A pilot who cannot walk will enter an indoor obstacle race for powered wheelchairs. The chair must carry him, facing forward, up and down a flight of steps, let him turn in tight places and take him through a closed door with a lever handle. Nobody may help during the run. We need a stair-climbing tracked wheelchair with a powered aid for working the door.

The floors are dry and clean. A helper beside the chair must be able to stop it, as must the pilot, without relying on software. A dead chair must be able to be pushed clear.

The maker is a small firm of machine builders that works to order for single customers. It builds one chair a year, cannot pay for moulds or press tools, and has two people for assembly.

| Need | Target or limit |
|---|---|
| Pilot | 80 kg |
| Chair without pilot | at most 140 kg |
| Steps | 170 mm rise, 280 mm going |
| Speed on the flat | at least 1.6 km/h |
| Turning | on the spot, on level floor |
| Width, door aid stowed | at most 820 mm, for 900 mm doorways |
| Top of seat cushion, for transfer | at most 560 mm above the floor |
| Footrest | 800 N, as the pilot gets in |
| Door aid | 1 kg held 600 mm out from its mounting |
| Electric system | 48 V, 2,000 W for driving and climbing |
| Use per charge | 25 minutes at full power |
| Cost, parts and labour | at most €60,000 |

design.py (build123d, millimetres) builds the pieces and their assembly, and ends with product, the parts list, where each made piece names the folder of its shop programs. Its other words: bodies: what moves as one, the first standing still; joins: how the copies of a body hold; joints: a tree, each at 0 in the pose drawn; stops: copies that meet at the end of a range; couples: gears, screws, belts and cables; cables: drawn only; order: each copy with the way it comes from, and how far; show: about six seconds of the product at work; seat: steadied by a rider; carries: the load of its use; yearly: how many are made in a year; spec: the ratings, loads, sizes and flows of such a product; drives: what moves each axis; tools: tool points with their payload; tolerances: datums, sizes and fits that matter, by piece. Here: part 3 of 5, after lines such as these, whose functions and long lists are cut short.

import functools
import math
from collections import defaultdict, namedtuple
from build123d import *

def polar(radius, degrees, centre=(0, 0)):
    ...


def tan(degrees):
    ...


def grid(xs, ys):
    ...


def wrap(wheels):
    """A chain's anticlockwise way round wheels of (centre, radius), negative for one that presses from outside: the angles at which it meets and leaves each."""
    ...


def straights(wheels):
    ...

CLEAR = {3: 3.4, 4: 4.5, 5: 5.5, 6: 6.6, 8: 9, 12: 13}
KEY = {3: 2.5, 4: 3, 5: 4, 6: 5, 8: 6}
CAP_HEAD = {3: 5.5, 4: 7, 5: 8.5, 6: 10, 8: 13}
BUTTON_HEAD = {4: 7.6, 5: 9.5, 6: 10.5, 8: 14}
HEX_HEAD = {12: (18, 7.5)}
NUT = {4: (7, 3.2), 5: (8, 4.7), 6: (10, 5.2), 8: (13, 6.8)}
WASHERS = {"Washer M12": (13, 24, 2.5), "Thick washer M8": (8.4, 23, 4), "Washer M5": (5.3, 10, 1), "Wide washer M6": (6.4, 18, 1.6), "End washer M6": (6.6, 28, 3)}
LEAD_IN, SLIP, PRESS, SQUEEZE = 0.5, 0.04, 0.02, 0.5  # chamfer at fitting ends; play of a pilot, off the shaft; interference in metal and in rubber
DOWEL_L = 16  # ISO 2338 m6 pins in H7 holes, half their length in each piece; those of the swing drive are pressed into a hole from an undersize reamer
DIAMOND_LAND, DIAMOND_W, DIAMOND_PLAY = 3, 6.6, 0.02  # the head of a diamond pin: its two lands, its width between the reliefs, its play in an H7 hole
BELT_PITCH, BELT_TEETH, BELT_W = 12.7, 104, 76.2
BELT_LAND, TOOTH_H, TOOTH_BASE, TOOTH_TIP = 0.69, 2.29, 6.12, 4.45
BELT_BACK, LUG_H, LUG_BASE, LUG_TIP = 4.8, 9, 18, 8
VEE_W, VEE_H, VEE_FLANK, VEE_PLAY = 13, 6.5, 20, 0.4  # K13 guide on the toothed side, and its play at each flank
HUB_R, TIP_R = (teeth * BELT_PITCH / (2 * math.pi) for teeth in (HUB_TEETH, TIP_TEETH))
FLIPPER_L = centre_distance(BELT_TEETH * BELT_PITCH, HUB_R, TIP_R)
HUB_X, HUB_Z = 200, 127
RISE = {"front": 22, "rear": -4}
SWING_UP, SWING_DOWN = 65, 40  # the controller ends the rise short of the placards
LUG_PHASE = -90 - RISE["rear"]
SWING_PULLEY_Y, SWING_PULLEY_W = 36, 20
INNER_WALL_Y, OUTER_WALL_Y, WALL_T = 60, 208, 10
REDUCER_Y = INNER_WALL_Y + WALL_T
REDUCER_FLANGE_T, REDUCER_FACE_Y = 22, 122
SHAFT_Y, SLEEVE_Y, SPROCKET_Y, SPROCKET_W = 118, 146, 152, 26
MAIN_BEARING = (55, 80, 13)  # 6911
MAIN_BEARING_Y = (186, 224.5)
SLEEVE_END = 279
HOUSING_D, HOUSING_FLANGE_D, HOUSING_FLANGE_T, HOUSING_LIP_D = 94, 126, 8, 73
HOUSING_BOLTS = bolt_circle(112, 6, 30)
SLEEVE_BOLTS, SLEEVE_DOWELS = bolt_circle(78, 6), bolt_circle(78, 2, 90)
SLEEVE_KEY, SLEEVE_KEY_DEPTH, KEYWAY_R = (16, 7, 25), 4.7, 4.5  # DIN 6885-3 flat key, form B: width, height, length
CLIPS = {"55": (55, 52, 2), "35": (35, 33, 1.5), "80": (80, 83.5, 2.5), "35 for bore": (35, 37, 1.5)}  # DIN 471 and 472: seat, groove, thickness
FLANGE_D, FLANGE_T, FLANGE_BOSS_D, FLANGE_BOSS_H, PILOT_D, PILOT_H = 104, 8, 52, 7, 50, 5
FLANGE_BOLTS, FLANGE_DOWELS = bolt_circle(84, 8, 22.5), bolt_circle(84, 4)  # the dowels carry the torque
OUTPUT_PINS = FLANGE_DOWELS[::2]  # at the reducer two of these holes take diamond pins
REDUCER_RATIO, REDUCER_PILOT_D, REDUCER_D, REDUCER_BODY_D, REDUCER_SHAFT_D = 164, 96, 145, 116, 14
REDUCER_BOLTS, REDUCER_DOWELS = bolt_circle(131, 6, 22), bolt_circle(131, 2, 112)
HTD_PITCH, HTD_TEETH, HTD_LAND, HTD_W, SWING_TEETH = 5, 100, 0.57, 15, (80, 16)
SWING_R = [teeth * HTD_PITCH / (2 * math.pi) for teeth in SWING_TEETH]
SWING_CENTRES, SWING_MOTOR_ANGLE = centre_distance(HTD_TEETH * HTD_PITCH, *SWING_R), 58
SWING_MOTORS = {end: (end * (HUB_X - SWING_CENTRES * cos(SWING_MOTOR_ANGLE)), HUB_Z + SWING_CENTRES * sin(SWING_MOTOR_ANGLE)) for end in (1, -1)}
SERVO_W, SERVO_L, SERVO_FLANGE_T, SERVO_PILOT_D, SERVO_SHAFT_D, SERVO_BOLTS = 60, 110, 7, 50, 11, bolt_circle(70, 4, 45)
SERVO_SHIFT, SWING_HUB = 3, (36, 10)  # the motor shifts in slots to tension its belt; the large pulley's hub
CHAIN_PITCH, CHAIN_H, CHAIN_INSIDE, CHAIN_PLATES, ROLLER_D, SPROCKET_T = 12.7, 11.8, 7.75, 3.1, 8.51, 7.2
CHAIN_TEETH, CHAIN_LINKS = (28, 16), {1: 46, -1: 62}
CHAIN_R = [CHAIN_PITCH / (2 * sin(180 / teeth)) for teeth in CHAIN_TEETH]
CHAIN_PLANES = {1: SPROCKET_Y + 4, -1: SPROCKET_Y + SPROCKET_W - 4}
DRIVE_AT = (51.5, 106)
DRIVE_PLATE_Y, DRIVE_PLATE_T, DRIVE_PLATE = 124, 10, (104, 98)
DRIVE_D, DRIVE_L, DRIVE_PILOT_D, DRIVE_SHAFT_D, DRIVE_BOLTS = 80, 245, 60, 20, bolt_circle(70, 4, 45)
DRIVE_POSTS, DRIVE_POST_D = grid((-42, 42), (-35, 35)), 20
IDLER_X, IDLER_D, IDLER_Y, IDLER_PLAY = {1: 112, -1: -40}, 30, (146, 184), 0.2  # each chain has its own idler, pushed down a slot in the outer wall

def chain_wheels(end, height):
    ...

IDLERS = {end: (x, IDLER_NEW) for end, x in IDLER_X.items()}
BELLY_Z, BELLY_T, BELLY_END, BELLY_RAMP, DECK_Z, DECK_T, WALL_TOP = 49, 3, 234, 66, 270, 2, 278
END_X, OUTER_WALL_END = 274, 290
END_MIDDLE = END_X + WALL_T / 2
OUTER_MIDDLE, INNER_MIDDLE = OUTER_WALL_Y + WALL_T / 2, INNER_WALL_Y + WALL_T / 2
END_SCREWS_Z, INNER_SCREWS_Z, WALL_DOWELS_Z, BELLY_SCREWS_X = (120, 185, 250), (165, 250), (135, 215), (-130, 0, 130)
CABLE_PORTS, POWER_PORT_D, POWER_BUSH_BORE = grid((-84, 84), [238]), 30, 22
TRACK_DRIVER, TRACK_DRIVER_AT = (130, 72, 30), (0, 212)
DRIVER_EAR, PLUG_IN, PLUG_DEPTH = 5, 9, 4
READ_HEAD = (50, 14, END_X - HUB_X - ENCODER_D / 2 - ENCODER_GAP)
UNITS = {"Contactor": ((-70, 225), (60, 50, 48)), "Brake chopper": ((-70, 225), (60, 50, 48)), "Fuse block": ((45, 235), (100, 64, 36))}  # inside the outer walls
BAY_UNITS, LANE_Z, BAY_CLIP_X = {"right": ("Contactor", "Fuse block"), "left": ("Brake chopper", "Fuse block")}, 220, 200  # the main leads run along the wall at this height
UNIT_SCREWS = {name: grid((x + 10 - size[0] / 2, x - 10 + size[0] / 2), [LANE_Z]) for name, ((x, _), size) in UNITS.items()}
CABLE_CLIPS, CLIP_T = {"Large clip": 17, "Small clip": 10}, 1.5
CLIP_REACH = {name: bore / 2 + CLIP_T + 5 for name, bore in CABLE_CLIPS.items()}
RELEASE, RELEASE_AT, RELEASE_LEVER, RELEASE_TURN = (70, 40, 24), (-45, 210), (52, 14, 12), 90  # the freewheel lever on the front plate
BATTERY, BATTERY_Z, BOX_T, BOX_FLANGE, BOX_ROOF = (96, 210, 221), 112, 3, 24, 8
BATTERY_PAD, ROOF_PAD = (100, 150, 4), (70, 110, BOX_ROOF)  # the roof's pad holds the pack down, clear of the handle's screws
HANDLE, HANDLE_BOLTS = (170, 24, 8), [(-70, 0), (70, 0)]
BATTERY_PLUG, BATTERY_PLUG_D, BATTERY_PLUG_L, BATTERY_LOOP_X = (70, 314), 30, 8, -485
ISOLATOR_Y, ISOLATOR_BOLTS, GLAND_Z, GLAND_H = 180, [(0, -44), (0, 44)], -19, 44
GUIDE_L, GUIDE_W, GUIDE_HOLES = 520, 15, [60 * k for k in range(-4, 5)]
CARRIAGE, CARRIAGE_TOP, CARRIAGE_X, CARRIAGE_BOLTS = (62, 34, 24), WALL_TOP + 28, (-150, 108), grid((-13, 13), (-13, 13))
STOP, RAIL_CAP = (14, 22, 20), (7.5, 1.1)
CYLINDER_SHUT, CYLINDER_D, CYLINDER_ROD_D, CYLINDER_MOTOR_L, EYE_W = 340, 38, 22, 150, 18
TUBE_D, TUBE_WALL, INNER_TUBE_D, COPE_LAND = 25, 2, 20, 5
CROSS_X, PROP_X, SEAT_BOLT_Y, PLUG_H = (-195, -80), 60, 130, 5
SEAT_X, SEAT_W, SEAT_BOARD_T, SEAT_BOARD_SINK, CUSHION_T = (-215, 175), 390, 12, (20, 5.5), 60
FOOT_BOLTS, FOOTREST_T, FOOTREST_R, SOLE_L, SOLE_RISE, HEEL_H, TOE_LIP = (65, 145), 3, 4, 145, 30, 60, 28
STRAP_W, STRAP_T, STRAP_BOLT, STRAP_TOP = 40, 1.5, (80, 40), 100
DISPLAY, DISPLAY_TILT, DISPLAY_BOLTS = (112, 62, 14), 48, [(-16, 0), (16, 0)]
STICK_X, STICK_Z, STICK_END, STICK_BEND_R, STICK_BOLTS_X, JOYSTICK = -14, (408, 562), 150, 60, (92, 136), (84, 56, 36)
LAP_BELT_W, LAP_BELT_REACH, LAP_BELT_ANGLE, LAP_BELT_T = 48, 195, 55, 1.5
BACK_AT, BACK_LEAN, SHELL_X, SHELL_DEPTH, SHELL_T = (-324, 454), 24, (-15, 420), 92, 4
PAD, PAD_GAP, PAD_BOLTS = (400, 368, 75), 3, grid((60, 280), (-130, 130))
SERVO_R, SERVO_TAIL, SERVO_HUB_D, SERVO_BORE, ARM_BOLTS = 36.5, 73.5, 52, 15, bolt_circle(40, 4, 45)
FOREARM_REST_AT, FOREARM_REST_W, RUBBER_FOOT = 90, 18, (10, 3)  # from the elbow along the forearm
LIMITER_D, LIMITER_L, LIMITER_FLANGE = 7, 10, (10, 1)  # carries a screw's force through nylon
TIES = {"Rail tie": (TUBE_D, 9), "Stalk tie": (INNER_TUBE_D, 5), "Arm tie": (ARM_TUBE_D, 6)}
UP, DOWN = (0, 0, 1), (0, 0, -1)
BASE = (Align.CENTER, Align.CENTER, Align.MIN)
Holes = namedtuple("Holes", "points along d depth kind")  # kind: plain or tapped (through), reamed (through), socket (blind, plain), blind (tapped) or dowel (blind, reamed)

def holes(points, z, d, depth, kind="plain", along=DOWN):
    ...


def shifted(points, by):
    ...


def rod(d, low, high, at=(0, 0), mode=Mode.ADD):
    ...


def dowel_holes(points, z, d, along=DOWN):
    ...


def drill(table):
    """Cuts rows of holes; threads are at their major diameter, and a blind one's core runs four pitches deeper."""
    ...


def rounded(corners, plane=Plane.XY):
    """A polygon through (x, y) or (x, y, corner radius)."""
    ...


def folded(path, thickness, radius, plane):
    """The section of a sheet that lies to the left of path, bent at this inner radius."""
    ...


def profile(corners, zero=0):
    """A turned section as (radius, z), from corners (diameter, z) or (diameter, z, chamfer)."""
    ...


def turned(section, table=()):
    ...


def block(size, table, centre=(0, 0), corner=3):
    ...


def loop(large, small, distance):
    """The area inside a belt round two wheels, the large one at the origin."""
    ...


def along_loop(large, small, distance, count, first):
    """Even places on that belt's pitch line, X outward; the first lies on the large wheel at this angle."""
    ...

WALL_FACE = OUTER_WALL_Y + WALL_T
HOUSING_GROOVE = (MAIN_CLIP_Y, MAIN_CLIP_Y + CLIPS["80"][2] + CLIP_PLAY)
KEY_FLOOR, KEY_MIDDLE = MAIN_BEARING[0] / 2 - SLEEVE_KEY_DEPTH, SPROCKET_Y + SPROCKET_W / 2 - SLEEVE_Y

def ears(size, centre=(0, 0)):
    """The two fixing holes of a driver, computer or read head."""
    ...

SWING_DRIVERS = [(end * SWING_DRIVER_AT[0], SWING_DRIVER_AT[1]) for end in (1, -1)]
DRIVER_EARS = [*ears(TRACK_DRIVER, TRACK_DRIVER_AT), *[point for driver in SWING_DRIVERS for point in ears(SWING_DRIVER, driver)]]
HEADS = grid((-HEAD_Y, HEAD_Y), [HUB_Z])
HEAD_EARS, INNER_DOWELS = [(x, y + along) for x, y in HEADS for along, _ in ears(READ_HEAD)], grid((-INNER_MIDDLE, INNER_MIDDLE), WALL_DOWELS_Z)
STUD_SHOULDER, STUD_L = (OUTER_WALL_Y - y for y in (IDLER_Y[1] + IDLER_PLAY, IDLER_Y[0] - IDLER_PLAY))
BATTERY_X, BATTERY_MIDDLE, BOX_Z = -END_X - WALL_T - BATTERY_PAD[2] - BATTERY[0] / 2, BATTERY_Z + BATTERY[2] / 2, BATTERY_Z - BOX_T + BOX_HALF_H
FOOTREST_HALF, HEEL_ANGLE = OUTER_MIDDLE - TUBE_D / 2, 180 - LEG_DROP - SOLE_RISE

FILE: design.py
# ================= Bought parts =================
def make_screw(head, d, length):
    """ISO 4762 cap, ISO 7380 button, ISO 4017 hexagon or ISO 4026 set screw, its shank toward -Z."""
    height = {"cap": d, "button": 0.55 * d}.get(head, 0)
    with BuildPart() as part:
        revolve(rounded([(0, -length), (d / 2 - 0.12 * d, -length), (d / 2, 0.12 * d - length), (d / 2, 0), (0, 0)], Plane.XZ), Axis.Z)
        if head == "cap":
            rod(CAP_HEAD[d], 0, height)
        elif head == "button":
            radius = BUTTON_HEAD[d] / 2
            with BuildSketch(Plane.XZ):
                with BuildLine():
                    Polyline((0.45 * radius, height), (0, height), (0, 0), (radius, 0), (radius, 0.15 * height))
                    ThreePointArc((radius, 0.15 * height), (0.77 * radius, 0.68 * height), (0.45 * radius, height))
                make_face()
            revolve(axis=Axis.Z)
        if head == "hexagon":
            with BuildSketch():
                RegularPolygon(HEX_HEAD[d][0] / 2, 6, major_radius=False)
            extrude(amount=HEX_HEAD[d][1])
        else:
            with BuildSketch(Plane.XY.offset(height)):
                RegularPolygon((KEY[d] if head == "cap" else 0.55 * d) / 2, 6, major_radius=False)
            extrude(amount=-0.35 * d, mode=Mode.SUBTRACT)
    return part.part


def make_dowel(d):
    return turned(profile([(0, 0), (d, 0, d / 10), (d, DOWEL_L, d / 10), (0, DOWEL_L)]))


def make_diamond_pin(d):
    """A round shank, and above it a head that bears only on two lands, toward +Y and -Y"""
    shoulder, head = DOWEL_L / 2, d - DIAMOND_PLAY
    with BuildPart() as part:
        revolve(rounded(profile([(0, 0), (d, 0, d / 10), (d, shoulder), (head, shoulder), (head, DOWEL_L, d / 10), (0, DOWEL_L)]), Plane.XZ), Axis.Z)
        with BuildSketch(Plane.XY.offset(shoulder)):
            Circle(d)
            half = [(DIAMOND_LAND / 2, -d / 2), (DIAMOND_W / 2, 0), (DIAMOND_LAND / 2, d / 2)]
            Polygon(*half, *[(-x, -y) for x, y in half], align=None, mode=Mode.SUBTRACT)
        extrude(amount=DOWEL_L - shoulder, mode=Mode.SUBTRACT)
    return part.part


def make_nut(d):
    """ISO 7040, with a nylon insert."""
    flats, height = NUT[d]
    with BuildPart() as part:
        with BuildSketch():
            RegularPolygon(flats / 2, 6, major_radius=False)
        extrude(amount=height)
        rod(flats - 0.8, height, height + 0.3 * d)
        rod(d, 0, 2 * height, mode=Mode.SUBTRACT)
    return part.part


def make_ring(inside, outside, length):
    with BuildPart() as part:
        rod(outside, 0, length)
        rod(inside, 0, length, mode=Mode.SUBTRACT)
    return part.part


def make_limiter():
    bore, (flange, rim) = 5.3, LIMITER_FLANGE
    return turned(profile([(bore, 0), (LIMITER_D, 0), (LIMITER_D, LIMITER_L - rim), (flange, LIMITER_L - rim), (flange, LIMITER_L), (bore, LIMITER_L)]))


def make_bearing_ring(size, outer):
    bore, outside, width = size
    race = bore + 0.32 * (outside - bore)
    return make_ring(race + 0.5, outside, width) if outer else make_ring(bore, race, width)


def make_circlip(size):
    seat, groove, thickness = CLIPS[size]
    other = groove + (1 if groove < seat else -1) * (4 + 0.07 * seat)
    with BuildPart() as part:
        add(make_ring(min(groove, other), max(groove, other), thickness))
        with Locations((seat / 2, 0, 0)):
            Box(seat / 2, 0.15 * seat, 3 * thickness, mode=Mode.SUBTRACT)
    return part.part


def make_sleeve_key():
    with BuildPart() as part:
        Box(SLEEVE_KEY[2], *SLEEVE_KEY[:2], align=BASE)
    return part.part


def keyed_bore(d, key, length):
    """A bore with a DIN 6885 keyway (width, height over the shaft) toward +X."""
    with BuildSketch() as sketch:
        Circle(d / 2)
        Rectangle(d / 2 + key[1] + 0.2, key[0], align=(Align.MIN, Align.CENTER))
    return extrude(sketch.sketch, length, mode=Mode.PRIVATE)


def keyed_shaft(d, key, low, high, key_length):
    rod(d, low, high)
    with Locations((0, 0, low + 1)):
        Box(d / 2 + key[1], key[0], key_length, align=(Align.MIN, Align.CENTER, Align.MIN))


def tooth_row(teeth, radius):
    with BuildSketch() as sketch:
        Circle(radius + 4)
        with PolarLocations(radius, teeth):
            Circle(ROLLER_D / 2 + 0.1, mode=Mode.SUBTRACT)
            Polygon((0, 4.3), (5, 6), (5, -6), (0, -4.3), align=None, mode=Mode.SUBTRACT)
    return sketch.sketch


def sprocket(wheel, rows, hub, bore, key):
    row = tooth_row(CHAIN_TEETH[wheel], CHAIN_R[wheel])
    with BuildPart() as part:
        rod(hub, 0, SPROCKET_W)
        for plane in rows:
            middle = plane - SPROCKET_Y
            extrude(Pos(Z=middle) * row, SPROCKET_T / 2, both=True)
            rod(2 * CHAIN_R[wheel] - CHAIN_H, max(middle - 7, 0), min(middle + 7, SPROCKET_W))
        add(keyed_bore(bore, key, SPROCKET_W), mode=Mode.SUBTRACT)
    return part.part


DRIVE_KEY, SERVO_KEY, REDUCER_KEY = (6, 2.5), (4, 1.5), (5, 2)


def make_hub_sprocket():
    return sprocket(0, [CHAIN_PLANES[1]], 76, MAIN_BEARING[0], (SLEEVE_KEY[0], SLEEVE_KEY[1] - SLEEVE_KEY_DEPTH))


def make_drive_sprocket():
    return sprocket(1, CHAIN_PLANES.values(), 44, DRIVE_SHAFT_D, DRIVE_KEY)


def chain_area(wheels, offset):
    """Inside the line that lies so far outside the chain's pitch line."""
    wheels = [(centre, radius + offset) for centre, radius in wheels]
    with BuildSketch() as sketch:
        with BuildLine():
            for (centre, radius), (meet, leave), line in zip(wheels, wrap(wheels), straights(wheels)):
                ThreePointArc(*[polar(radius, angle, centre) for angle in (meet, (meet + leave) / 2, leave)])
                Line(*line)
        make_face()
    return sketch.sketch


def make_chain(end):
    """New, and taut under its idler; its link plates as two bands, and rollers only on the straight runs"""
    wheels = chain_wheels(end, IDLERS[end][1])
    band = chain_area(wheels, CHAIN_H / 2) - chain_area(wheels, -CHAIN_H / 2)
    rollers = [Vector(a) + (Vector(b) - Vector(a)).normalized() * CHAIN_PITCH * k for a, b in straights(wheels) for k in range(1, int(math.dist(a, b) / CHAIN_PITCH))]
    with BuildPart() as part:
        for z in (CHAIN_INSIDE / 2, -CHAIN_INSIDE / 2 - CHAIN_PLATES):
            extrude(Pos(Z=z) * band, CHAIN_PLATES, UP)
        with Locations(*[at for at in rollers if all((at - Vector(centre)).length > radius + 10 for centre, radius in wheels)]):
            Cylinder(ROLLER_D / 2, CHAIN_INSIDE)
    return part.part


def belt_guide():
    """Drawn without its notches"""
    back, crest = ([radius - BELT_LAND + out for radius in (HUB_R, TIP_R)] for out in (1, -VEE_H))
    with BuildPart() as part:
        extrude(loop(*back, FLIPPER_L) - loop(*crest, FLIPPER_L), VEE_W / 2, both=True)
        for flank in part.faces().filter_by(Plane.XY):
            face = part.faces().filter_by(Plane.XY).sort_by_distance(flank.center())[0]
            chamfer(face.inner_wires()[0].edges(), VEE_H, VEE_H * tan(VEE_FLANK), reference=face)
    return part.part


def make_track_belt():
    land = [radius - BELT_LAND for radius in (HUB_R, TIP_R)]
    band = loop(HUB_R + BELT_BACK, TIP_R + BELT_BACK, FLIPPER_L) - loop(*land, FLIPPER_L)
    teeth = along_loop(HUB_R, TIP_R, FLIPPER_L, BELT_TEETH, LUG_PHASE)
    root, tip, top = -BELT_LAND, -BELT_LAND - TOOTH_H, BELT_BACK + LUG_H - 0.1
    guide = belt_guide()
    with BuildPart() as part:
        with BuildSketch():
            add(band)
            with Locations(*teeth):
                Polygon((root + 0.5, TOOTH_BASE / 2 + 0.18), (tip, TOOTH_TIP / 2), (tip, -TOOTH_TIP / 2), (root + 0.5, -TOOTH_BASE / 2 - 0.18), align=None)
            with Locations(*teeth[::2]):
                Polygon((top, LUG_TIP / 2), (BELT_BACK - 1.2, LUG_BASE / 2 + 0.6), (BELT_BACK - 1.2, -LUG_BASE / 2 - 0.6), (top, -LUG_TIP / 2), align=None)
        extrude(amount=BELT_W / 2, both=True)
        add(guide)
    return part.part


def make_swing_belt():
    """Without its teeth"""
    inside = [radius - HTD_LAND for radius in SWING_R]
    with BuildPart() as part:
        extrude(loop(inside[0] + 1.7, inside[1] + 1.7, SWING_CENTRES) - loop(*inside, SWING_CENTRES), HTD_W / 2, both=True)
    return part.part


PULLEY_SET_SCREWS = [(5, 10, -SWING_HUB[1] / 2), (4, 4, SWING_PULLEY_W / 2)]  # thread, length and height, a quarter turn from the key
PULLEY_THREADS = [
    [Holes([(0, outside, z)], (0, -1, 0), d, outside - bore / 2 + 1, "tapped")]
    for (d, _, z), outside, bore in zip(PULLEY_SET_SCREWS, (SWING_HUB[0] / 2, SWING_R[1]), (REDUCER_SHAFT_D, SERVO_SHAFT_D))]


def make_swing_pulley(wheel):
    radius, (bore, key) = SWING_R[wheel] - HTD_LAND, [(REDUCER_SHAFT_D, REDUCER_KEY), (SERVO_SHAFT_D, SERVO_KEY)][wheel]
    with BuildPart() as part:
        with BuildSketch():
            Circle(radius)
            with PolarLocations(radius - 0.6, SWING_TEETH[wheel]):
                Circle(1.55, mode=Mode.SUBTRACT)
        extrude(amount=SWING_PULLEY_W)
        if wheel:
            for low in (0, SWING_PULLEY_W - 1.5):
                rod(2 * radius + 6, low, low + 1.5)
        else:
            rod(SWING_HUB[0], -SWING_HUB[1], 0)
        add(Pos(Z=-SWING_HUB[1]) * keyed_bore(bore + SLIP / 2, key, SWING_HUB[1] + SWING_PULLEY_W), mode=Mode.SUBTRACT)
        drill(PULLEY_THREADS[wheel])
    return part.part


OUTPUT_L = 22
REDUCER_L = REDUCER_FACE_Y - REDUCER_Y
OUTPUT_THREADS = [holes(FLANGE_BOLTS, OUTPUT_L, 6, 12, "blind")]


def make_reducer_case():
    with BuildPart() as part:
        rod(REDUCER_PILOT_D - SLIP, -WALL_T, 0)
        rod(REDUCER_D, 0, REDUCER_FLANGE_T)
        rod(REDUCER_BODY_D, 0, REDUCER_L - 3)
        rod(FLANGE_D + 0.4, REDUCER_L - OUTPUT_L - 0.2, REDUCER_L, mode=Mode.SUBTRACT)
        rod(REDUCER_SHAFT_D + 0.2, -WALL_T, REDUCER_L, mode=Mode.SUBTRACT)
        drill([holes(REDUCER_BOLTS, REDUCER_FLANGE_T, CLEAR[6], REDUCER_FLANGE_T), dowel_holes(REDUCER_DOWELS, 0, 8, UP)])
    return part.part


def make_reducer_output():
    with BuildPart() as part:
        rod(FLANGE_D, 0, OUTPUT_L)
        rod(PILOT_D, OUTPUT_L - PILOT_H - 1, OUTPUT_L, mode=Mode.SUBTRACT)
        drill([*OUTPUT_THREADS, dowel_holes(OUTPUT_PINS, OUTPUT_L, 8)])
    return part.part


def make_reducer_input():
    with BuildPart() as part:
        keyed_shaft(REDUCER_SHAFT_D, REDUCER_KEY, -SWING_HUB[1], REDUCER_FACE_Y - OUTPUT_L - 0.5 - SWING_PULLEY_Y, SWING_HUB[1] + SWING_PULLEY_W - 2)
    return part.part


def make_swing_motor():
    with BuildPart() as part:
        with BuildSketch():
            RectangleRounded(SERVO_W, SERVO_W, 5)
        extrude(amount=SERVO_L - 20)
        rod(SERVO_W - 6, 0, SERVO_L)
        rod(SERVO_PILOT_D - SLIP, -3, 0)
        with Locations((0, SERVO_W / 2, SERVO_L - 36)):
            Box(22, 12, 24)
        rod(SERVO_SHAFT_D + 0.2, -3, 20.2, mode=Mode.SUBTRACT)
        rod(36.4, 20, 60.4, mode=Mode.SUBTRACT)
        drill([holes(SERVO_BOLTS, SERVO_FLANGE_T, CLEAR[5], SERVO_FLANGE_T), holes(SERVO_BOLTS, SERVO_L, 13, SERVO_L - SERVO_FLANGE_T)])
    return part.part


def make_swing_rotor():
    with BuildPart() as part:
        keyed_shaft(SERVO_SHAFT_D, SERVO_KEY, SWING_PULLEY_Y + 2 - REDUCER_Y, 21, SWING_PULLEY_W - 4)
        rod(36, 20.2, 60.2)
    return part.part


DRIVE_THREADS = [holes(DRIVE_BOLTS, 0, 6, 12, "blind")]
DRIVE_SHAFT_END = SPROCKET_Y + SPROCKET_W - DRIVE_PLATE_Y - 0.5
DRIVE_SHAFT_THREADS = [holes([(0, 0)], DRIVE_SHAFT_END, 6, 16, "blind")]  # DIN 332 DS

def make_track_motor():
    """From its face: gearbox, motor, brake and encoder"""
    with BuildPart() as part:
        rod(DRIVE_D, -95, 0)
        rod(DRIVE_D - 4, 45 - DRIVE_L, 0)
        rod(DRIVE_D - 10, -DRIVE_L, 0)
        rod(DRIVE_PILOT_D - SLIP, 0, 3)
        rod(25.2, -20, 3, mode=Mode.SUBTRACT)
        rod(50.4, -40.2, -19.8, mode=Mode.SUBTRACT)
        drill(DRIVE_THREADS)
    return part.part


def make_track_output():
    shoulder = SPROCKET_Y - DRIVE_PLATE_Y
    with BuildPart() as part:
        rod(50, -40, -20)
        rod(25, -20, shoulder)
        keyed_shaft(DRIVE_SHAFT_D, DRIVE_KEY, shoulder, DRIVE_SHAFT_END, SPROCKET_W - 3)
        drill(DRIVE_SHAFT_THREADS)
    return part.part


def unit_threads(points, z, d, along=DOWN):
    return [holes(points, z, d, 2 * d, "blind", along)]


def make_read_head():
    with BuildPart() as part:
        Box(*READ_HEAD[:2], 3, align=BASE)
        Box(READ_HEAD[0] - 4 * DRIVER_EAR, *READ_HEAD[1:], align=BASE)
        drill([holes(ears(READ_HEAD), 3, CLEAR[4], 3)])
    return part.part


def driver_sockets(size, count=3):
    return grid([size[0] * ((k + 1) / (count + 1) - 0.5) for k in range(count)], [size[1] / 2 - PLUG_IN])


def make_driver(size, count=3):
    """A cased unit on a base plate with two ears, its plugs along one edge"""
    with BuildPart() as part:
        Box(*size[:2], 3, align=BASE)
        Box(size[0] - 4 * DRIVER_EAR, *size[1:], align=BASE)
        with Locations(*[(x, y, size[2]) for x, y in driver_sockets(size, count)]):
            Box(size[0] / (count + 3), 12, 2 * PLUG_DEPTH, mode=Mode.SUBTRACT)
        drill([holes(ears(size), 3, CLEAR[4], 3)])
    return part.part


UNIT_THREADS = {name: unit_threads([(x - at[0], at[1] - z) for x, z in UNIT_SCREWS[name]], 0, 4, UP) for name, (at, _) in UNITS.items()}


def make_bay_unit(name):
    return block(UNITS[name][1], UNIT_THREADS[name], corner=5)


RELEASE_SHAFT_D, RELEASE_DOG, RELEASE_DOG_Z = 10, (12, 5, 6), 12


def make_release_housing():
    """Its cables leave by its base; the lever's dog turns a quarter in its recess"""
    reach, width, height = RELEASE_DOG
    with BuildPart() as part:
        Box(*RELEASE[:2], 3, align=BASE)
        Box(RELEASE[0] - 4 * DRIVER_EAR, *RELEASE[1:], align=BASE)
        rod(RELEASE_SHAFT_D + 0.1, RELEASE_DOG_Z - 4, RELEASE[2], mode=Mode.SUBTRACT)
        with Locations((-width / 2, -width / 2, RELEASE_DOG_Z - 0.1)):
            Box(reach + width, reach + width, height + 0.2, align=Align.MIN, mode=Mode.SUBTRACT)
        drill([holes(ears(RELEASE), 3, CLEAR[4], 3)])
    return part.part


def make_release_lever():
    length, width, height = RELEASE_LEVER
    with BuildPart() as part:
        with BuildSketch(Plane.XY.offset(RELEASE[2] + 0.1)):
            Circle(width)
            with Locations((length / 2, 0)):
                SlotOverall(length, width)
        extrude(amount=height)
        rod(RELEASE_SHAFT_D, RELEASE_DOG_Z - 3.9, RELEASE[2] + 1)
        with Locations((RELEASE_DOG[0] / 2, 0, RELEASE_DOG_Z)):
            Box(*RELEASE_DOG, align=BASE)
    return part.part


def make_battery():
    with BuildPart() as part:
        Box(*BATTERY)
        fillet(part.edges(), 5)
        with Locations(Plane((-BATTERY[0] / 2, -BATTERY_PLUG[0], BATTERY_PLUG[1] - BATTERY_MIDDLE), z_dir=(-1, 0, 0))):
            Cylinder(BATTERY_PLUG_D / 2, BATTERY_PLUG_L, align=BASE)
    return part.part


def make_battery_pad():
    return block(BATTERY_PAD, [])


def make_roof_pad():
    return block(ROOF_PAD, [])


HANDLE_THREADS = [holes(HANDLE_BOLTS, 0, 5, 6, "blind", UP)]


def make_battery_handle():
    """A strap that lies flat between two end caps"""
    length, width, height = HANDLE
    with BuildPart() as part:
        with BuildSketch(), Locations(*HANDLE_BOLTS):
            RectangleRounded(length - 2 * HANDLE_BOLTS[1][0], width, 6)
        extrude(amount=height + 2)
        with Locations((0, 0, height - 3)):
            Box(2 * HANDLE_BOLTS[1][0], width - 4, 3, align=BASE)
        drill(HANDLE_THREADS)
    return part.part


def make_isolator():
    with BuildPart() as part:
        with BuildSketch():
            RectangleRounded(50, 100, 6)
        extrude(amount=5)
        with BuildSketch():
            RectangleRounded(50, 76, 6)
        extrude(amount=30)
        rod(28, 0, GLAND_H, (0, GLAND_Z))
        rod(32, 0, 34, (0, -GLAND_Z))
        with Locations((0, -GLAND_Z, 34)):
            Box(30, 8, 12, align=BASE)
        drill([holes(ISOLATOR_BOLTS, 5, CLEAR[4], 5)])
    return part.part


def guide_section(play):
    half, waist = GUIDE_W / 2 + play, GUIDE_W / 2 - 2 + play
    right = [(half, 0), (half, 5), (waist, 7), (waist, 9.5), (half, 11.5), (half, GUIDE_W + play)]
    return rounded(right + [(-y, z) for y, z in right[::-1]], Plane.YZ)


GUIDE_SINK = 5.3


def make_guide_rail():
    with BuildPart() as part:
        extrude(guide_section(0), GUIDE_L / 2, both=True)
        drill([holes(grid(GUIDE_HOLES, [0]), GUIDE_W, CLEAR[4], GUIDE_W), holes(grid(GUIDE_HOLES, [0]), GUIDE_W, RAIL_CAP[0], GUIDE_SINK)])
    return part.part


def make_rail_cap():
    with BuildPart() as part:
        rod(RAIL_CAP[0] + 2 * PRESS, -RAIL_CAP[1], 0)
    return part.part


CARRIAGE_SEAL = 9
CARRIAGE_THREADS = [holes(CARRIAGE_BOLTS, CARRIAGE_TOP - WALL_TOP, 4, 5, "blind")]


def make_carriage():
    with BuildPart() as part:
        with Locations((0, 0, CARRIAGE_TOP - WALL_TOP - CARRIAGE[2])):
            Box(CARRIAGE[0] - 2 * CARRIAGE_SEAL, *CARRIAGE[1:], align=BASE)
            Box(CARRIAGE[0], CARRIAGE[1] - 1, CARRIAGE[2] - 0.5, align=BASE)
        extrude(guide_section(0.05), CARRIAGE[0], both=True, mode=Mode.SUBTRACT)
        drill(CARRIAGE_THREADS)
    return part.part


def cylinder_eye():
    """An eye at the origin with its pin along Y, and a neck toward +Z."""
    with BuildSketch(Plane.XZ) as sketch:
        Circle(9)
        Rectangle(18, 20, align=(Align.CENTER, Align.MIN))
        Circle(4.05, mode=Mode.SUBTRACT)
    return extrude(sketch.sketch, EYE_W / 2, both=True, mode=Mode.PRIVATE)


def make_seat_cylinder():
    with BuildPart() as part:
        add(cylinder_eye())
        with BuildSketch(Plane.XY.offset(18)), Locations((0, 22)):
            SlotCenterToCenter(44, CYLINDER_D + 6, rotation=90)
        extrude(amount=36)
        rod(CYLINDER_D, 18, CYLINDER_SHUT - 24)
        rod(CYLINDER_D + 2, 18, CYLINDER_MOTOR_L, (0, 44))
        rod(CYLINDER_ROD_D + 0.2, 58, CYLINDER_SHUT, mode=Mode.SUBTRACT)
    return part.part


def make_cylinder_rod():
    with BuildPart() as part:
        add(cylinder_eye())
        rod(CYLINDER_ROD_D, 18, CYLINDER_SHUT - 62)
    return part.part


def make_tube_plug(d):
    with BuildPart() as part:
        rod(d, 0, PLUG_H)
        fillet(part.edges().group_by(Axis.Z)[-1], 3)
        rod(d - 2 * TUBE_WALL + SQUEEZE, -8, 0)
    return part.part


def make_grommet(hole, sheet, bore):
    with BuildPart() as part:
        rod(hole + 5, -2, 0)
        rod(hole, 0, sheet)
        rod(hole + 5, sheet, sheet + 2)
        rod(bore, -2, sheet + 2, mode=Mode.SUBTRACT)
    return part.part


def make_cable_tie(name):
    """Round a tube on the Z axis, and the leads on its +X side."""
    tube, leads = (d / 2 for d in TIES[name])
    with BuildPart() as part:
        extrude(loop(tube + 1, leads + 1, tube + leads) - loop(tube, leads, tube + leads), 2, both=True)
    return part.part


def make_cable_clip(name):
    """Its eye lies along X, over z = 0; its foot points to +Y."""
    radius = CABLE_CLIPS[name] / 2
    with BuildPart() as part:
        with BuildSketch(Plane.YZ):
            Rectangle(CLIP_REACH[name] + 6, 2, align=(Align.MIN, Align.MIN))
            with Locations((0, radius + CLIP_T + 0.1)):
                Circle(radius + CLIP_T)
                Circle(radius, mode=Mode.SUBTRACT)
        extrude(amount=6, both=True)
        drill([holes([(0, CLIP_REACH[name])], 2, CLEAR[4], 2)])
    return part.part


def make_collar():
    with BuildPart() as part:
        rod(32, -7, 7)
        with Locations((0, 19, 0)):
            Box(20, 14, 14)
        rod(INNER_TUBE_D, -7, 7, mode=Mode.SUBTRACT)
        with Locations((0, 18, 0)):
            Box(1.5, 20, 14, mode=Mode.SUBTRACT)
    return part.part


def make_reflector():
    with BuildPart() as part:
        rod(TUBE_D + 4, -6, 6)
        with Locations((0, TUBE_D / 2 + 9, 0)):
            Box(22, 18, 30)
        rod(TUBE_D, -20, 20, mode=Mode.SUBTRACT)
    return part.part


PAD_MIDDLE = SHELL_X[1] - PAD[0] / 2
PAD_THREADS = unit_threads(shifted(PAD_BOLTS, (-PAD_MIDDLE, 0)), -PAD_GAP, 5, UP)


def upholstery(size, hollow, table):
    """A covered foam pad, dished across its width, as one solid with its rigid base"""
    with BuildPart() as part:
        with BuildSketch(Plane.YZ):
            with BuildLine():
                Polyline((-size[1] / 2, size[2]), (-size[1] / 2, 0), (size[1] / 2, 0), (size[1] / 2, size[2]))
                ThreePointArc((size[1] / 2, size[2]), (0, size[2] - hollow), (-size[1] / 2, size[2]))
            make_face()
        extrude(amount=size[0] / 2, both=True)
        fillet(part.edges().filter_by(Axis.Z), 35)
        fillet(part.faces().sort_by(Axis.Z)[-1].edges(), 18)
        fillet(part.faces().sort_by(Axis.Z)[0].edges(), 4)
        drill(table)
    return part.part


def make_seat_cushion():
    return upholstery((SEAT_X[1] - SEAT_X[0], SEAT_W, CUSHION_T + 4), 14, [])


def make_back_pad():
    with BuildPart() as part:
        add(upholstery(PAD, 28, []))
        for x, y, _ in PAD_THREADS[0].points:
            rod(30, -PAD_GAP, 0, (x, y))
        drill(PAD_THREADS)
    return part.part


def make_lap_belt():
    """Buckled over the pilot's lap; X is across the chair and Y out from its two anchor bolts."""
    half = OUTER_MIDDLE + TUBE_D / 2
    with BuildPart() as part:
        extrude(folded([(-half, -20), (-half, LAP_BELT_REACH), (half, LAP_BELT_REACH), (half, -20)], LAP_BELT_T, 70, Plane.XY), LAP_BELT_W / 2, both=True)
        with BuildSketch(Plane.XZ.offset(2 - LAP_BELT_REACH)):
            RectangleRounded(70, LAP_BELT_W + 10, 8)
        extrude(amount=-14)
        Cylinder(CLEAR[6] / 2, 3 * half, rotation=(0, 90, 0), mode=Mode.SUBTRACT)
    return part.part


def make_foot_strap():
    """Over both insteps; X is across the chair and Y up from its two anchor bolts"""
    half, top = FOOTREST_HALF - FOOTREST_T - STRAP_T, STRAP_TOP - STRAP_BOLT[1]
    with BuildPart() as part:
        extrude(folded([(-half, -14), (-half, top), (half, top), (half, -14)], STRAP_T, 40, Plane.XY), STRAP_W / 2, both=True)
        with BuildSketch(Plane.XZ.offset(2 - top)):
            RectangleRounded(50, STRAP_W + 8, 6)
        extrude(amount=-10)
        Cylinder(CLEAR[5] / 2, 3 * half, rotation=(0, 90, 0), mode=Mode.SUBTRACT)
    return part.part


JOYSTICK_MIDDLE = sum(STICK_BOLTS_X) / 2
JOYSTICK_THREADS = [holes([(x - JOYSTICK_MIDDLE, 0) for x in STICK_BOLTS_X], 0, 5, 12, "blind", UP)]
DISPLAY_THREADS = [holes(DISPLAY_BOLTS, 0, 4, 6, "blind", UP)]


def make_joystick():
    top = JOYSTICK[2]
    with BuildPart() as part:
        add(block(JOYSTICK, JOYSTICK_THREADS, corner=18))
        fillet(part.edges().group_by(Axis.Z)[-1], 5)
        grip = [(0, top), (19, top), (16, top + 6), (6, top + 16), (6, top + 26), (14, top + 44, 6), (14, top + 62, 9), (0, top + 62)]
        revolve(rounded(grip, Plane.XZ), Axis.Z)
    return part.part


def make_display():
    with BuildPart() as part:
        add(block(DISPLAY, DISPLAY_THREADS, corner=8))
        with Locations((0, 0, DISPLAY[2])):
            Box(DISPLAY[0] - 14, DISPLAY[1] - 10, 1, mode=Mode.SUBTRACT)
    return part.part


BUTTON_THREAD, BUTTON_NUT_H, BUTTON_DEPTH = 22, 6, 38


def make_stop_button():
    with BuildPart() as part:
        outline = [(0, -BUTTON_DEPTH), (10, -BUTTON_DEPTH), (10, -14), (BUTTON_THREAD / 2, -14), (BUTTON_THREAD / 2, 0), (15, 0), (15, 6), (10, 6), (10, 12), (20, 12), (20, 23, 7), (0, 25)]
        revolve(rounded(outline, Plane.XZ), Axis.Z)
    return part.part


def make_rubber_foot():
    d, height = RUBBER_FOOT
    return turned(profile([(0, -height), (d - 1.6, -height), (d, 0), (0, 0)]))


HUB_SINK, HUB_PROUD, SOCKET_PITCH = 9, 3, 14
ARM_CASE_THREADS = [holes(ARM_BOLTS, 0, 5, 8, "blind", UP)]
ARM_HUB_THREADS = [holes(ARM_BOLTS, 0, 5, 8, "blind")]


SERVO_SEAM, SERVO_LAMP = 5, (16, 14)


def servo_outline():
    with BuildSketch() as sketch:
        Circle(SERVO_R)
        add(rounded([(0, SERVO_R - 1), (-SERVO_TAIL, 27, 12), (-SERVO_TAIL, -27, 12), (0, 1 - SERVO_R)]))
    return sketch.sketch


def lamp_window(height, mode):
    with Locations((-SERVO_TAIL, -SERVO_R, SERVO_SEAM + 2)):
        Box(SERVO_LAMP[0], SERVO_R - SERVO_LAMP[1], height - HUB_PROUD - 2 * SERVO_SEAM - 4, align=Align.MIN, mode=mode)


def make_arm_servo(height):
    """A flat actuator with a hollow axis, between two covers; its ribbed tail, with the sockets and the lamp, points to -X."""
    top, outline = height - HUB_PROUD, servo_outline()
    seam = outline - offset(outline, -0.6)
    with BuildPart() as part:
        extrude(outline, top, UP)
        chamfer(part.edges().group_by(Axis.Z)[-1] + part.edges().group_by(Axis.Z)[0], 1.5)
        for z in (SERVO_SEAM - 0.8, top - SERVO_SEAM):
            extrude(Pos(Z=z) * seam, 0.8, UP, mode=Mode.SUBTRACT)
        with Locations((-SERVO_TAIL, 0, top / 2)), GridLocations(0, SOCKET_PITCH, 1, 2):
            Box(2 * PLUG_DEPTH, 11, 12, mode=Mode.SUBTRACT)
        with Locations((-37, 0, top / 2)), GridLocations(7, 68, 5, 2):
            Box(2, 11, top - 2 * SERVO_SEAM - 4, mode=Mode.SUBTRACT)
        lamp_window(height, Mode.SUBTRACT)
        rod(SERVO_HUB_D + 0.4, top - HUB_SINK - 0.2, top, mode=Mode.SUBTRACT)
        rod(SERVO_BORE, 0, top, mode=Mode.SUBTRACT)
        drill(ARM_CASE_THREADS)
    return part.part


def make_servo_lamp(height):
    outline = servo_outline()
    with BuildPart() as part:
        extrude(outline, height, UP)
        lamp_window(height, Mode.INTERSECT)
    return part.part


def make_arm_hub():
    with BuildPart() as part:
        rod(SERVO_HUB_D, -HUB_SINK - HUB_PROUD, 0)
        rod(SERVO_BORE, -HUB_SINK - HUB_PROUD, 0, mode=Mode.SUBTRACT)
        drill(ARM_HUB_THREADS)
    return part.part


# ================= Where each copy goes, and in which order =================
PLACES, BODIES = defaultdict(list), defaultdict(list, chassis=[])
ORDER, JOINS, JOINTS, COUPLES, DRIVES = [], [], [], [], []
X, Y, Z = (1, 0, 0), (0, 1, 0), UP
FLIP = Rot(X=180)
STANDARDS = {"cap": "ISO4762", "button": "ISO7380", "set": "ISO4026", "hexagon": "ISO4017"}
SCREWS = {}


def point(place, at=(0, 0, 0)):
    return [round(value, 3) for value in (place * Pos(*at)).position]


def way(place, direction=Z):
    return [round(value, 6) for value in (place * Pos(*direction)).position - place.position]


def copy(piece, place, body):
    PLACES[piece].append(place)
    BODIES[body].append(f"{piece}-{len(PLACES[piece])}")
    return BODIES[body][-1]


def step(steps, names, direction=None, travel=60, **how):
    steps.append({"put": names, **({"from": direction, "travel": travel} if steps and direction else {}), **how})


def put(steps, piece, place, body, source=Z, travel=60, **how):
    """One copy, which comes from source in its own coordinates."""
    name = copy(piece, place, body)
    step(steps, [name], None if how else way(place, source), travel, **how)
    return name


def put_all(steps, piece, places, body, source=Z, travel=60):
    names = [copy(piece, place, body) for place in places]
    step(steps, names, way(places[0], source), travel)
    return names


def fit(steps, name, group, direction, travel):
    steps.append({"group": name, "steps": group})
    steps.append({"put": ["@" + name], "from": direction, "travel": travel})


def on(frame, points, z=0, under=False):
    return [frame * Pos(x, y, z) * (FLIP if under else Location()) for x, y in points]


def screws(steps, head, d, length, places, body):
    """Screws in tapped holes are set with thread-locking adhesive."""
    name = f"{head.capitalize()} screw M{d}x{length}"
    SCREWS[name] = (head, d, length)
    return put_all(steps, name, places, body, Z, length + 4)


def washers(steps, name, places, body):
    """Gives the places on top of them."""
    put_all(steps, name, places, body, Z, 20)
    return [place * Pos(Z=WASHERS[name][2]) for place in places]


def bolts(steps, head, d, length, places, grip, body, washer=None):
    screws(steps, head, d, length, places, body)
    seats = [place * Pos(Z=-grip) * FLIP for place in places]
    put_all(steps, f"Lock nut M{d}", washers(steps, washer, seats, body) if washer else seats, body, Z, length - grip + 4)


def dowels(steps, d, places, body, *holders):
    """Each is pressed half its length into the face at its place, from +Z."""
    pins = put_all(steps, f"Dowel {d}", [place * Pos(Z=-DOWEL_L / 2) for place in places], body, Z, 20)
    for holder in holders:
        join("press", holder, *pins)


def diamond_pins(steps, face, points, body, holder):
    """Pressed into this face round a pilot, with their lands along the circle: the pilot centres the mate, and the pins bear only the torque."""
    places = [face * Pos(x, y, -DOWEL_L / 2) * Rot(Z=math.degrees(math.atan2(y, x))) for x, y in points]
    join("press", holder, *put_all(steps, "Diamond pin", places, body, Z, 20))


def end_screw(steps, d, length, place, shaft, body, washer=None):
    """In the end of a shaft that turns both ways."""
    join("glue", shaft, *screws(steps, "button", d, length, washers(steps, washer, [place], body) if washer else [place], body))  # thread-locking adhesive


def bearing(steps, size, place, inner_body, outer_body, source=Z, travel=60):
    rings = [copy(f"Bearing {size} inner", place, inner_body), copy(f"Bearing {size} outer", place, outer_body)]
    step(steps, rings, way(place, source), travel)
    return rings


def join(kind, first, *others):
    JOINS.extend([first, other, kind] for other in others)


def hinge(name, parent, place, limits=None, **more):
    JOINTS.append({"name": name, "type": "hinge", "on": parent, "moves": name, "at": point(place), "axis": way(place), **({"range": limits} if limits else {}), **more})


# Each side has its own frame: X along the chair, Y up, Z outward. The left side is the right one turned half round.
SIDES = {"right": Location(Plane((0, 0, 0), x_dir=X, z_dir=(0, -1, 0))), "left": Location(Plane((0, 0, 0), x_dir=(-1, 0, 0), z_dir=Y))}
Corner = namedtuple("Corner", "name side end rise hub frame wheel")


def corner(side, end):
    which = "front" if (end > 0) == (side == "right") else "rear"
    hub = SIDES[side] * Pos(end * HUB_X, HUB_Z)
    frame = hub * Rot(Z=RISE[which] if end > 0 else 180 - RISE[which])
    return Corner(f"{which} {side}", side, end, RISE[which], hub, frame, frame * Rot(Z=end * LUG_PHASE))


CORNERS = {side: [corner(side, end) for end in (1, -1)] for side in SIDES}
PARTS = {}  # copies that a later step or the product refers to


def upright(c, low, high):
    """The place of a flat flipper piece between two stations, turned over on the corners of the other hand."""
    return c.frame * (Pos(Z=low) if c.end > 0 else Pos(Z=high) * FLIP)


def fit_inner_wall(side):
    frame, steps = SIDES[side], []
    wall = put(steps, "Inner wall", frame * Pos(Z=INNER_WALL_Y), "chassis")
    join("press", wall, *put_all(steps, "Power bush", on(frame, CABLE_PORTS, INNER_WALL_Y), "chassis"))
    posts = shifted(DRIVE_POSTS, DRIVE_AT)
    put_all(steps, "Drive post", on(frame, posts, REDUCER_Y), "chassis")
    screws(steps, "cap", 8, 25, on(frame, posts, INNER_WALL_Y, under=True), "chassis")
    for c in CORNERS[side]:
        flipper, fast, rotor = f"{c.name} flipper", f"{c.name} reducer input", f"{c.name} swing rotor"
        motor = frame * Pos(*SWING_MOTORS[c.end])
        diamond_pins(steps, c.hub * Pos(Z=REDUCER_Y), REDUCER_DOWELS, "chassis", wall)
        unit = [copy("Reducer case", c.hub * Pos(Z=REDUCER_Y), "chassis"), copy("Reducer output", c.frame * Pos(Z=REDUCER_FACE_Y - OUTPUT_L), flipper),
                copy("Reducer input", c.hub * Pos(Z=SWING_PULLEY_Y), fast)]
        step(steps, unit, way(frame), 60)
        screws(steps, "cap", 6, 30, on(c.hub, REDUCER_BOLTS, REDUCER_Y + REDUCER_FLANGE_T), "chassis")
        spindle = []
        shaft = PARTS[c.name, "shaft"] = put(spindle, "Swing shaft", c.frame * Pos(Z=SHAFT_Y), flipper)
        flange = put(spindle, "Hub flange", c.frame * Pos(Z=REDUCER_FACE_Y), flipper, DOWN)
        join("press", shaft, flange)
        diamond_pins(spindle, c.frame * Pos(Z=REDUCER_FACE_Y) * FLIP, OUTPUT_PINS, flipper, flange)
        fit(steps, f"{c.name} shaft", spindle, way(frame), 60)
        screws(steps, "cap", 6, 16, on(c.frame, FLANGE_BOLTS, REDUCER_FACE_Y + FLANGE_T), flipper)
        join("glue", flange, put(steps, "Encoder ring", c.frame * Pos(Z=REDUCER_FACE_Y + 0.5), flipper, travel=260))
        servo = [copy("Swing motor", motor * Pos(Z=REDUCER_Y) * Rot(Z=-90 * c.end), "chassis"), copy("Swing rotor", motor * Pos(Z=REDUCER_Y), rotor)]
        step(steps, servo, way(frame), 60)
        bolts(steps, "cap", 5, 25, on(motor, SERVO_BOLTS, REDUCER_Y + SERVO_FLANGE_T), SERVO_FLANGE_T + WALL_T, "chassis", "Washer M5")
        large = put(steps, "Reducer pulley", c.hub * Pos(Z=SWING_PULLEY_Y), fast, DOWN, 40)
        small = put(steps, "Motor pulley", motor * Pos(Z=SWING_PULLEY_Y), rotor, DOWN, 30)
        for (d, length, z), axis, shaft_d, body in zip(PULLEY_SET_SCREWS, (c.hub, motor), (REDUCER_SHAFT_D, SERVO_SHAFT_D), (fast, rotor)):
            screws(steps, "set", d, length, [axis * Pos(0, shaft_d / 2 + length, SWING_PULLEY_Y + z) * Rot(X=-90)], body)
        toward = 90 + c.end * (90 - SWING_MOTOR_ANGLE)
        belt = put(steps, "Swing belt", c.hub * Pos(Z=SWING_PULLEY_Y + SWING_PULLEY_W / 2) * Rot(Z=toward), "chassis", in_place="wound")  # slipped on while slack
        up = c.hub if c.end > 0 else c.hub * FLIP
        hinge(flipper, "chassis", up, [-SWING_DOWN - c.rise, SWING_UP - c.rise])
        hinge(fast, "chassis", up)
        hinge(rotor, "chassis", motor if c.end > 0 else motor * FLIP)
        COUPLES.append({"follows": fast, "drive": flipper, "ratio": REDUCER_RATIO, "between": [unit[2], unit[1]], "unit": True})
        COUPLES.append({"follows": rotor, "drive": fast, "between": [small, large], "belt": belt})
        DRIVES.append({"joint": flipper, "by": servo, "rated": 245, "peak": 612, "speed": 22, "brake": True})  # the reducer's ratings; through 820:1 the motor gives 370 N m, and three times that for seconds
    put(steps, "Track driver", frame * Pos(*TRACK_DRIVER_AT, REDUCER_Y), "chassis")
    put_all(steps, "Swing driver", on(frame, SWING_DRIVERS, REDUCER_Y), "chassis")
    screws(steps, "cap", 4, 10, on(frame, DRIVER_EARS, REDUCER_Y + 3), "chassis")
    fit(ORDER, f"{side} inner wall", steps, [0, 0, 1], 260)
    screws(ORDER, "button", 5, 12, on(Location(), grid(BELLY_SCREWS_X, [way(frame)[1] * INNER_MIDDLE]), BELLY_Z - BELLY_T, under=True), "chassis")


END_FRAMES = {"Front plate": Location(Plane((END_X, 0, 0), x_dir=Y, z_dir=X)), "Rear plate": Location(Plane((-END_X, 0, 0), x_dir=(0, -1, 0), z_dir=(-1, 0, 0)))}


def fit_end_plate(name):
    frame, steps = END_FRAMES[name], []
    plate = PARTS[name] = put(steps, name, frame, "chassis")
    dowels(steps, 5, on(frame, INNER_DOWELS, under=True), "chassis", plate)
    for side in (1, -1):
        dowels(steps, 5, [place * Rot(Y=90 * side) for place in on(frame, grid([side * OUTER_WALL_Y], WALL_DOWELS_Z), WALL_T / 2)], "chassis", plate)
    put_all(steps, "Read head", [place * Rot(Z=90) for place in on(frame, HEADS, under=True)], "chassis")
    screws(steps, "cap", 4, 10, on(frame, HEAD_EARS, -3, under=True), "chassis")
    fit(ORDER, name.lower(), steps, way(frame), 80)
    screws(ORDER, "button", 5, 20, on(frame, grid((-INNER_MIDDLE, INNER_MIDDLE), INNER_SCREWS_Z), WALL_T), "chassis")


def fit_track_drive(side):
    frame, steps, shaft = SIDES[side] * Pos(*DRIVE_AT), [], f"{side} track motor"
    face = frame * Pos(Z=DRIVE_PLATE_Y)
    put(steps, "Drive plate", face, "chassis")
    motor = [copy("Track motor", face, "chassis"), copy("Track motor shaft", face, shaft)]
    step(steps, motor, way(frame, DOWN), 70)
    screws(steps, "cap", 6, 20, on(face, DRIVE_BOLTS, DRIVE_PLATE_T), "chassis")
    PARTS[side, "sprocket"] = put(steps, "Drive sprocket", frame * Pos(Z=SPROCKET_Y), shaft)
    end_screw(steps, 6, 16, frame * Pos(Z=SPROCKET_Y + SPROCKET_W), motor[1], shaft, "End washer M6")
    fit(ORDER, f"{side} track drive", steps, way(frame), 300)
    screws(ORDER, "cap", 8, 25, on(face, DRIVE_POSTS, DRIVE_PLATE_T), "chassis")
    hinge(shaft, "chassis", frame if side == "left" else frame * FLIP)
    PARTS[side, "motor"] = motor


def fit_idler(steps, c):
    seat, roller = SIDES[c.side] * Pos(*IDLERS[c.end], OUTER_WALL_Y) * FLIP, f"{c.name} idler"
    put(steps, "Idler stud", seat, "chassis")
    screws(steps, "hexagon", 12, 25, washers(steps, "Washer M12", [seat * FLIP * Pos(Z=WALL_T)], "chassis"), "chassis")
    PARTS[c.name, "idler"] = put(steps, "Chain idler", seat * Pos(Z=STUD_SHOULDER + IDLER_PLAY), roller)
    screws(steps, "button", 6, 16, washers(steps, "End washer M6", [seat * Pos(Z=STUD_L)], "chassis"), "chassis")
    hinge(roller, "chassis", seat if c.side == "right" else seat * FLIP)


def fit_outer_wall(side):
    frame, steps = SIDES[side], []
    put(steps, "Outer wall", frame * Pos(Z=OUTER_WALL_Y), "chassis")
    for name in BAY_UNITS[side]:
        put(steps, name, frame * Pos(*UNITS[name][0], OUTER_WALL_Y) * FLIP, "chassis")
        screws(steps, "button", 4, 16, on(frame, UNIT_SCREWS[name], WALL_FACE), "chassis")
    clip = frame * Pos(BAY_CLIP_X * way(frame)[1], LANE_Z, OUTER_WALL_Y) * FLIP
    put(steps, "Large clip", clip, "chassis")
    screws(steps, "button", 4, 8, on(clip, [(0, CLIP_REACH["Large clip"])], 2), "chassis")
    for c in CORNERS[side]:
        track = f"{c.name} track"
        housing = put(steps, "Bearing housing", c.hub * Pos(Z=WALL_FACE), "chassis")
        screws(steps, "cap", 6, 16, on(c.hub, HOUSING_BOLTS, WALL_FACE + HOUSING_FLANGE_T), "chassis")
        bearing(steps, "6911", c.hub * Pos(Z=MAIN_BEARING_Y[0]), track, "chassis", travel=70)
        put(steps, "Bearing spacer", c.hub * Pos(Z=MAIN_BEARING_Y[0] + MAIN_BEARING[2]), "chassis")
        put(steps, "Sleeve spacer", c.hub * Pos(Z=MAIN_BEARING_Y[0] + MAIN_BEARING[2]), track)
        bearing(steps, "6911", c.hub * Pos(Z=MAIN_BEARING_Y[1]), track, "chassis")
        join("snap", housing, put(steps, "Circlip 80", c.hub * Pos(Z=HOUSING_GROOVE[0]), "chassis", travel=20))
        sleeve = put(steps, "Drive sleeve", c.wheel * Pos(Z=SLEEVE_Y), track, travel=110)
        put(steps, "Sprocket spacer", c.wheel * Pos(Z=SPROCKET_Y + SPROCKET_W), track, DOWN)
        put(steps, "Sleeve key", c.wheel * Location(Plane((KEY_FLOOR, 0, SLEEVE_Y + KEY_MIDDLE), x_dir=Z, z_dir=X)), track, travel=20)
        place = c.wheel * (Pos(Z=SPROCKET_Y) if c.end > 0 else Pos(Z=SPROCKET_Y + SPROCKET_W) * FLIP)
        PARTS[c.name, "sprocket"] = put(steps, "Hub sprocket", place, track, (0, 0, -c.end), 45)
        join("snap", sleeve, put(steps, "Circlip 55", c.wheel * Pos(Z=SPROCKET_Y - CLIPS["55"][2]) * Rot(Z=180), track, DOWN, 20))
        dowels(steps, 6, on(c.wheel, SLEEVE_DOWELS, SLEEVE_END), track, sleeve)
        hinge(track, "chassis", c.hub if side == "left" else c.hub * FLIP)
        fit_idler(steps, c)
    fit(ORDER, f"{side} outer wall", steps, way(frame), 260)
    screws(ORDER, "cap", 5, 20, on(frame, grid((-END_MIDDLE, END_MIDDLE), END_SCREWS_Z), WALL_FACE), "chassis")
    screws(ORDER, "button", 5, 12, on(Location(), grid(BELLY_SCREWS_X, [way(frame)[1] * OUTER_MIDDLE]), BELLY_Z - BELLY_T, under=True), "chassis")
    for c in CORNERS[side]:
        chain = put(ORDER, "Short chain" if c.end > 0 else "Long chain", frame * Pos(Z=CHAIN_PLANES[c.end]), "chassis", in_place="threaded")
        wheels = [(f"{c.name} track", PARTS[c.name, "sprocket"]), (f"{side} track motor", PARTS[side, "sprocket"])]
        follower, driver = wheels[::-1] if c.name.startswith("rear") else wheels
        COUPLES.append({"follows": follower[0], "drive": driver[0], "between": [follower[1], driver[1]], "belt": chain})
        COUPLES.append({"follows": f"{c.name} idler", "drive": wheels[0][0], "between": [PARTS[c.name, "idler"], wheels[0][1]], "belt": chain, "crossed": True})
    DRIVES.append({"joint": f"rear {side} track", "by": PARTS[side, "motor"], "rated": 118, "peak": 290, "speed": 257, "brake": True})  # 1.9 N m at 3000 rpm through 70:1
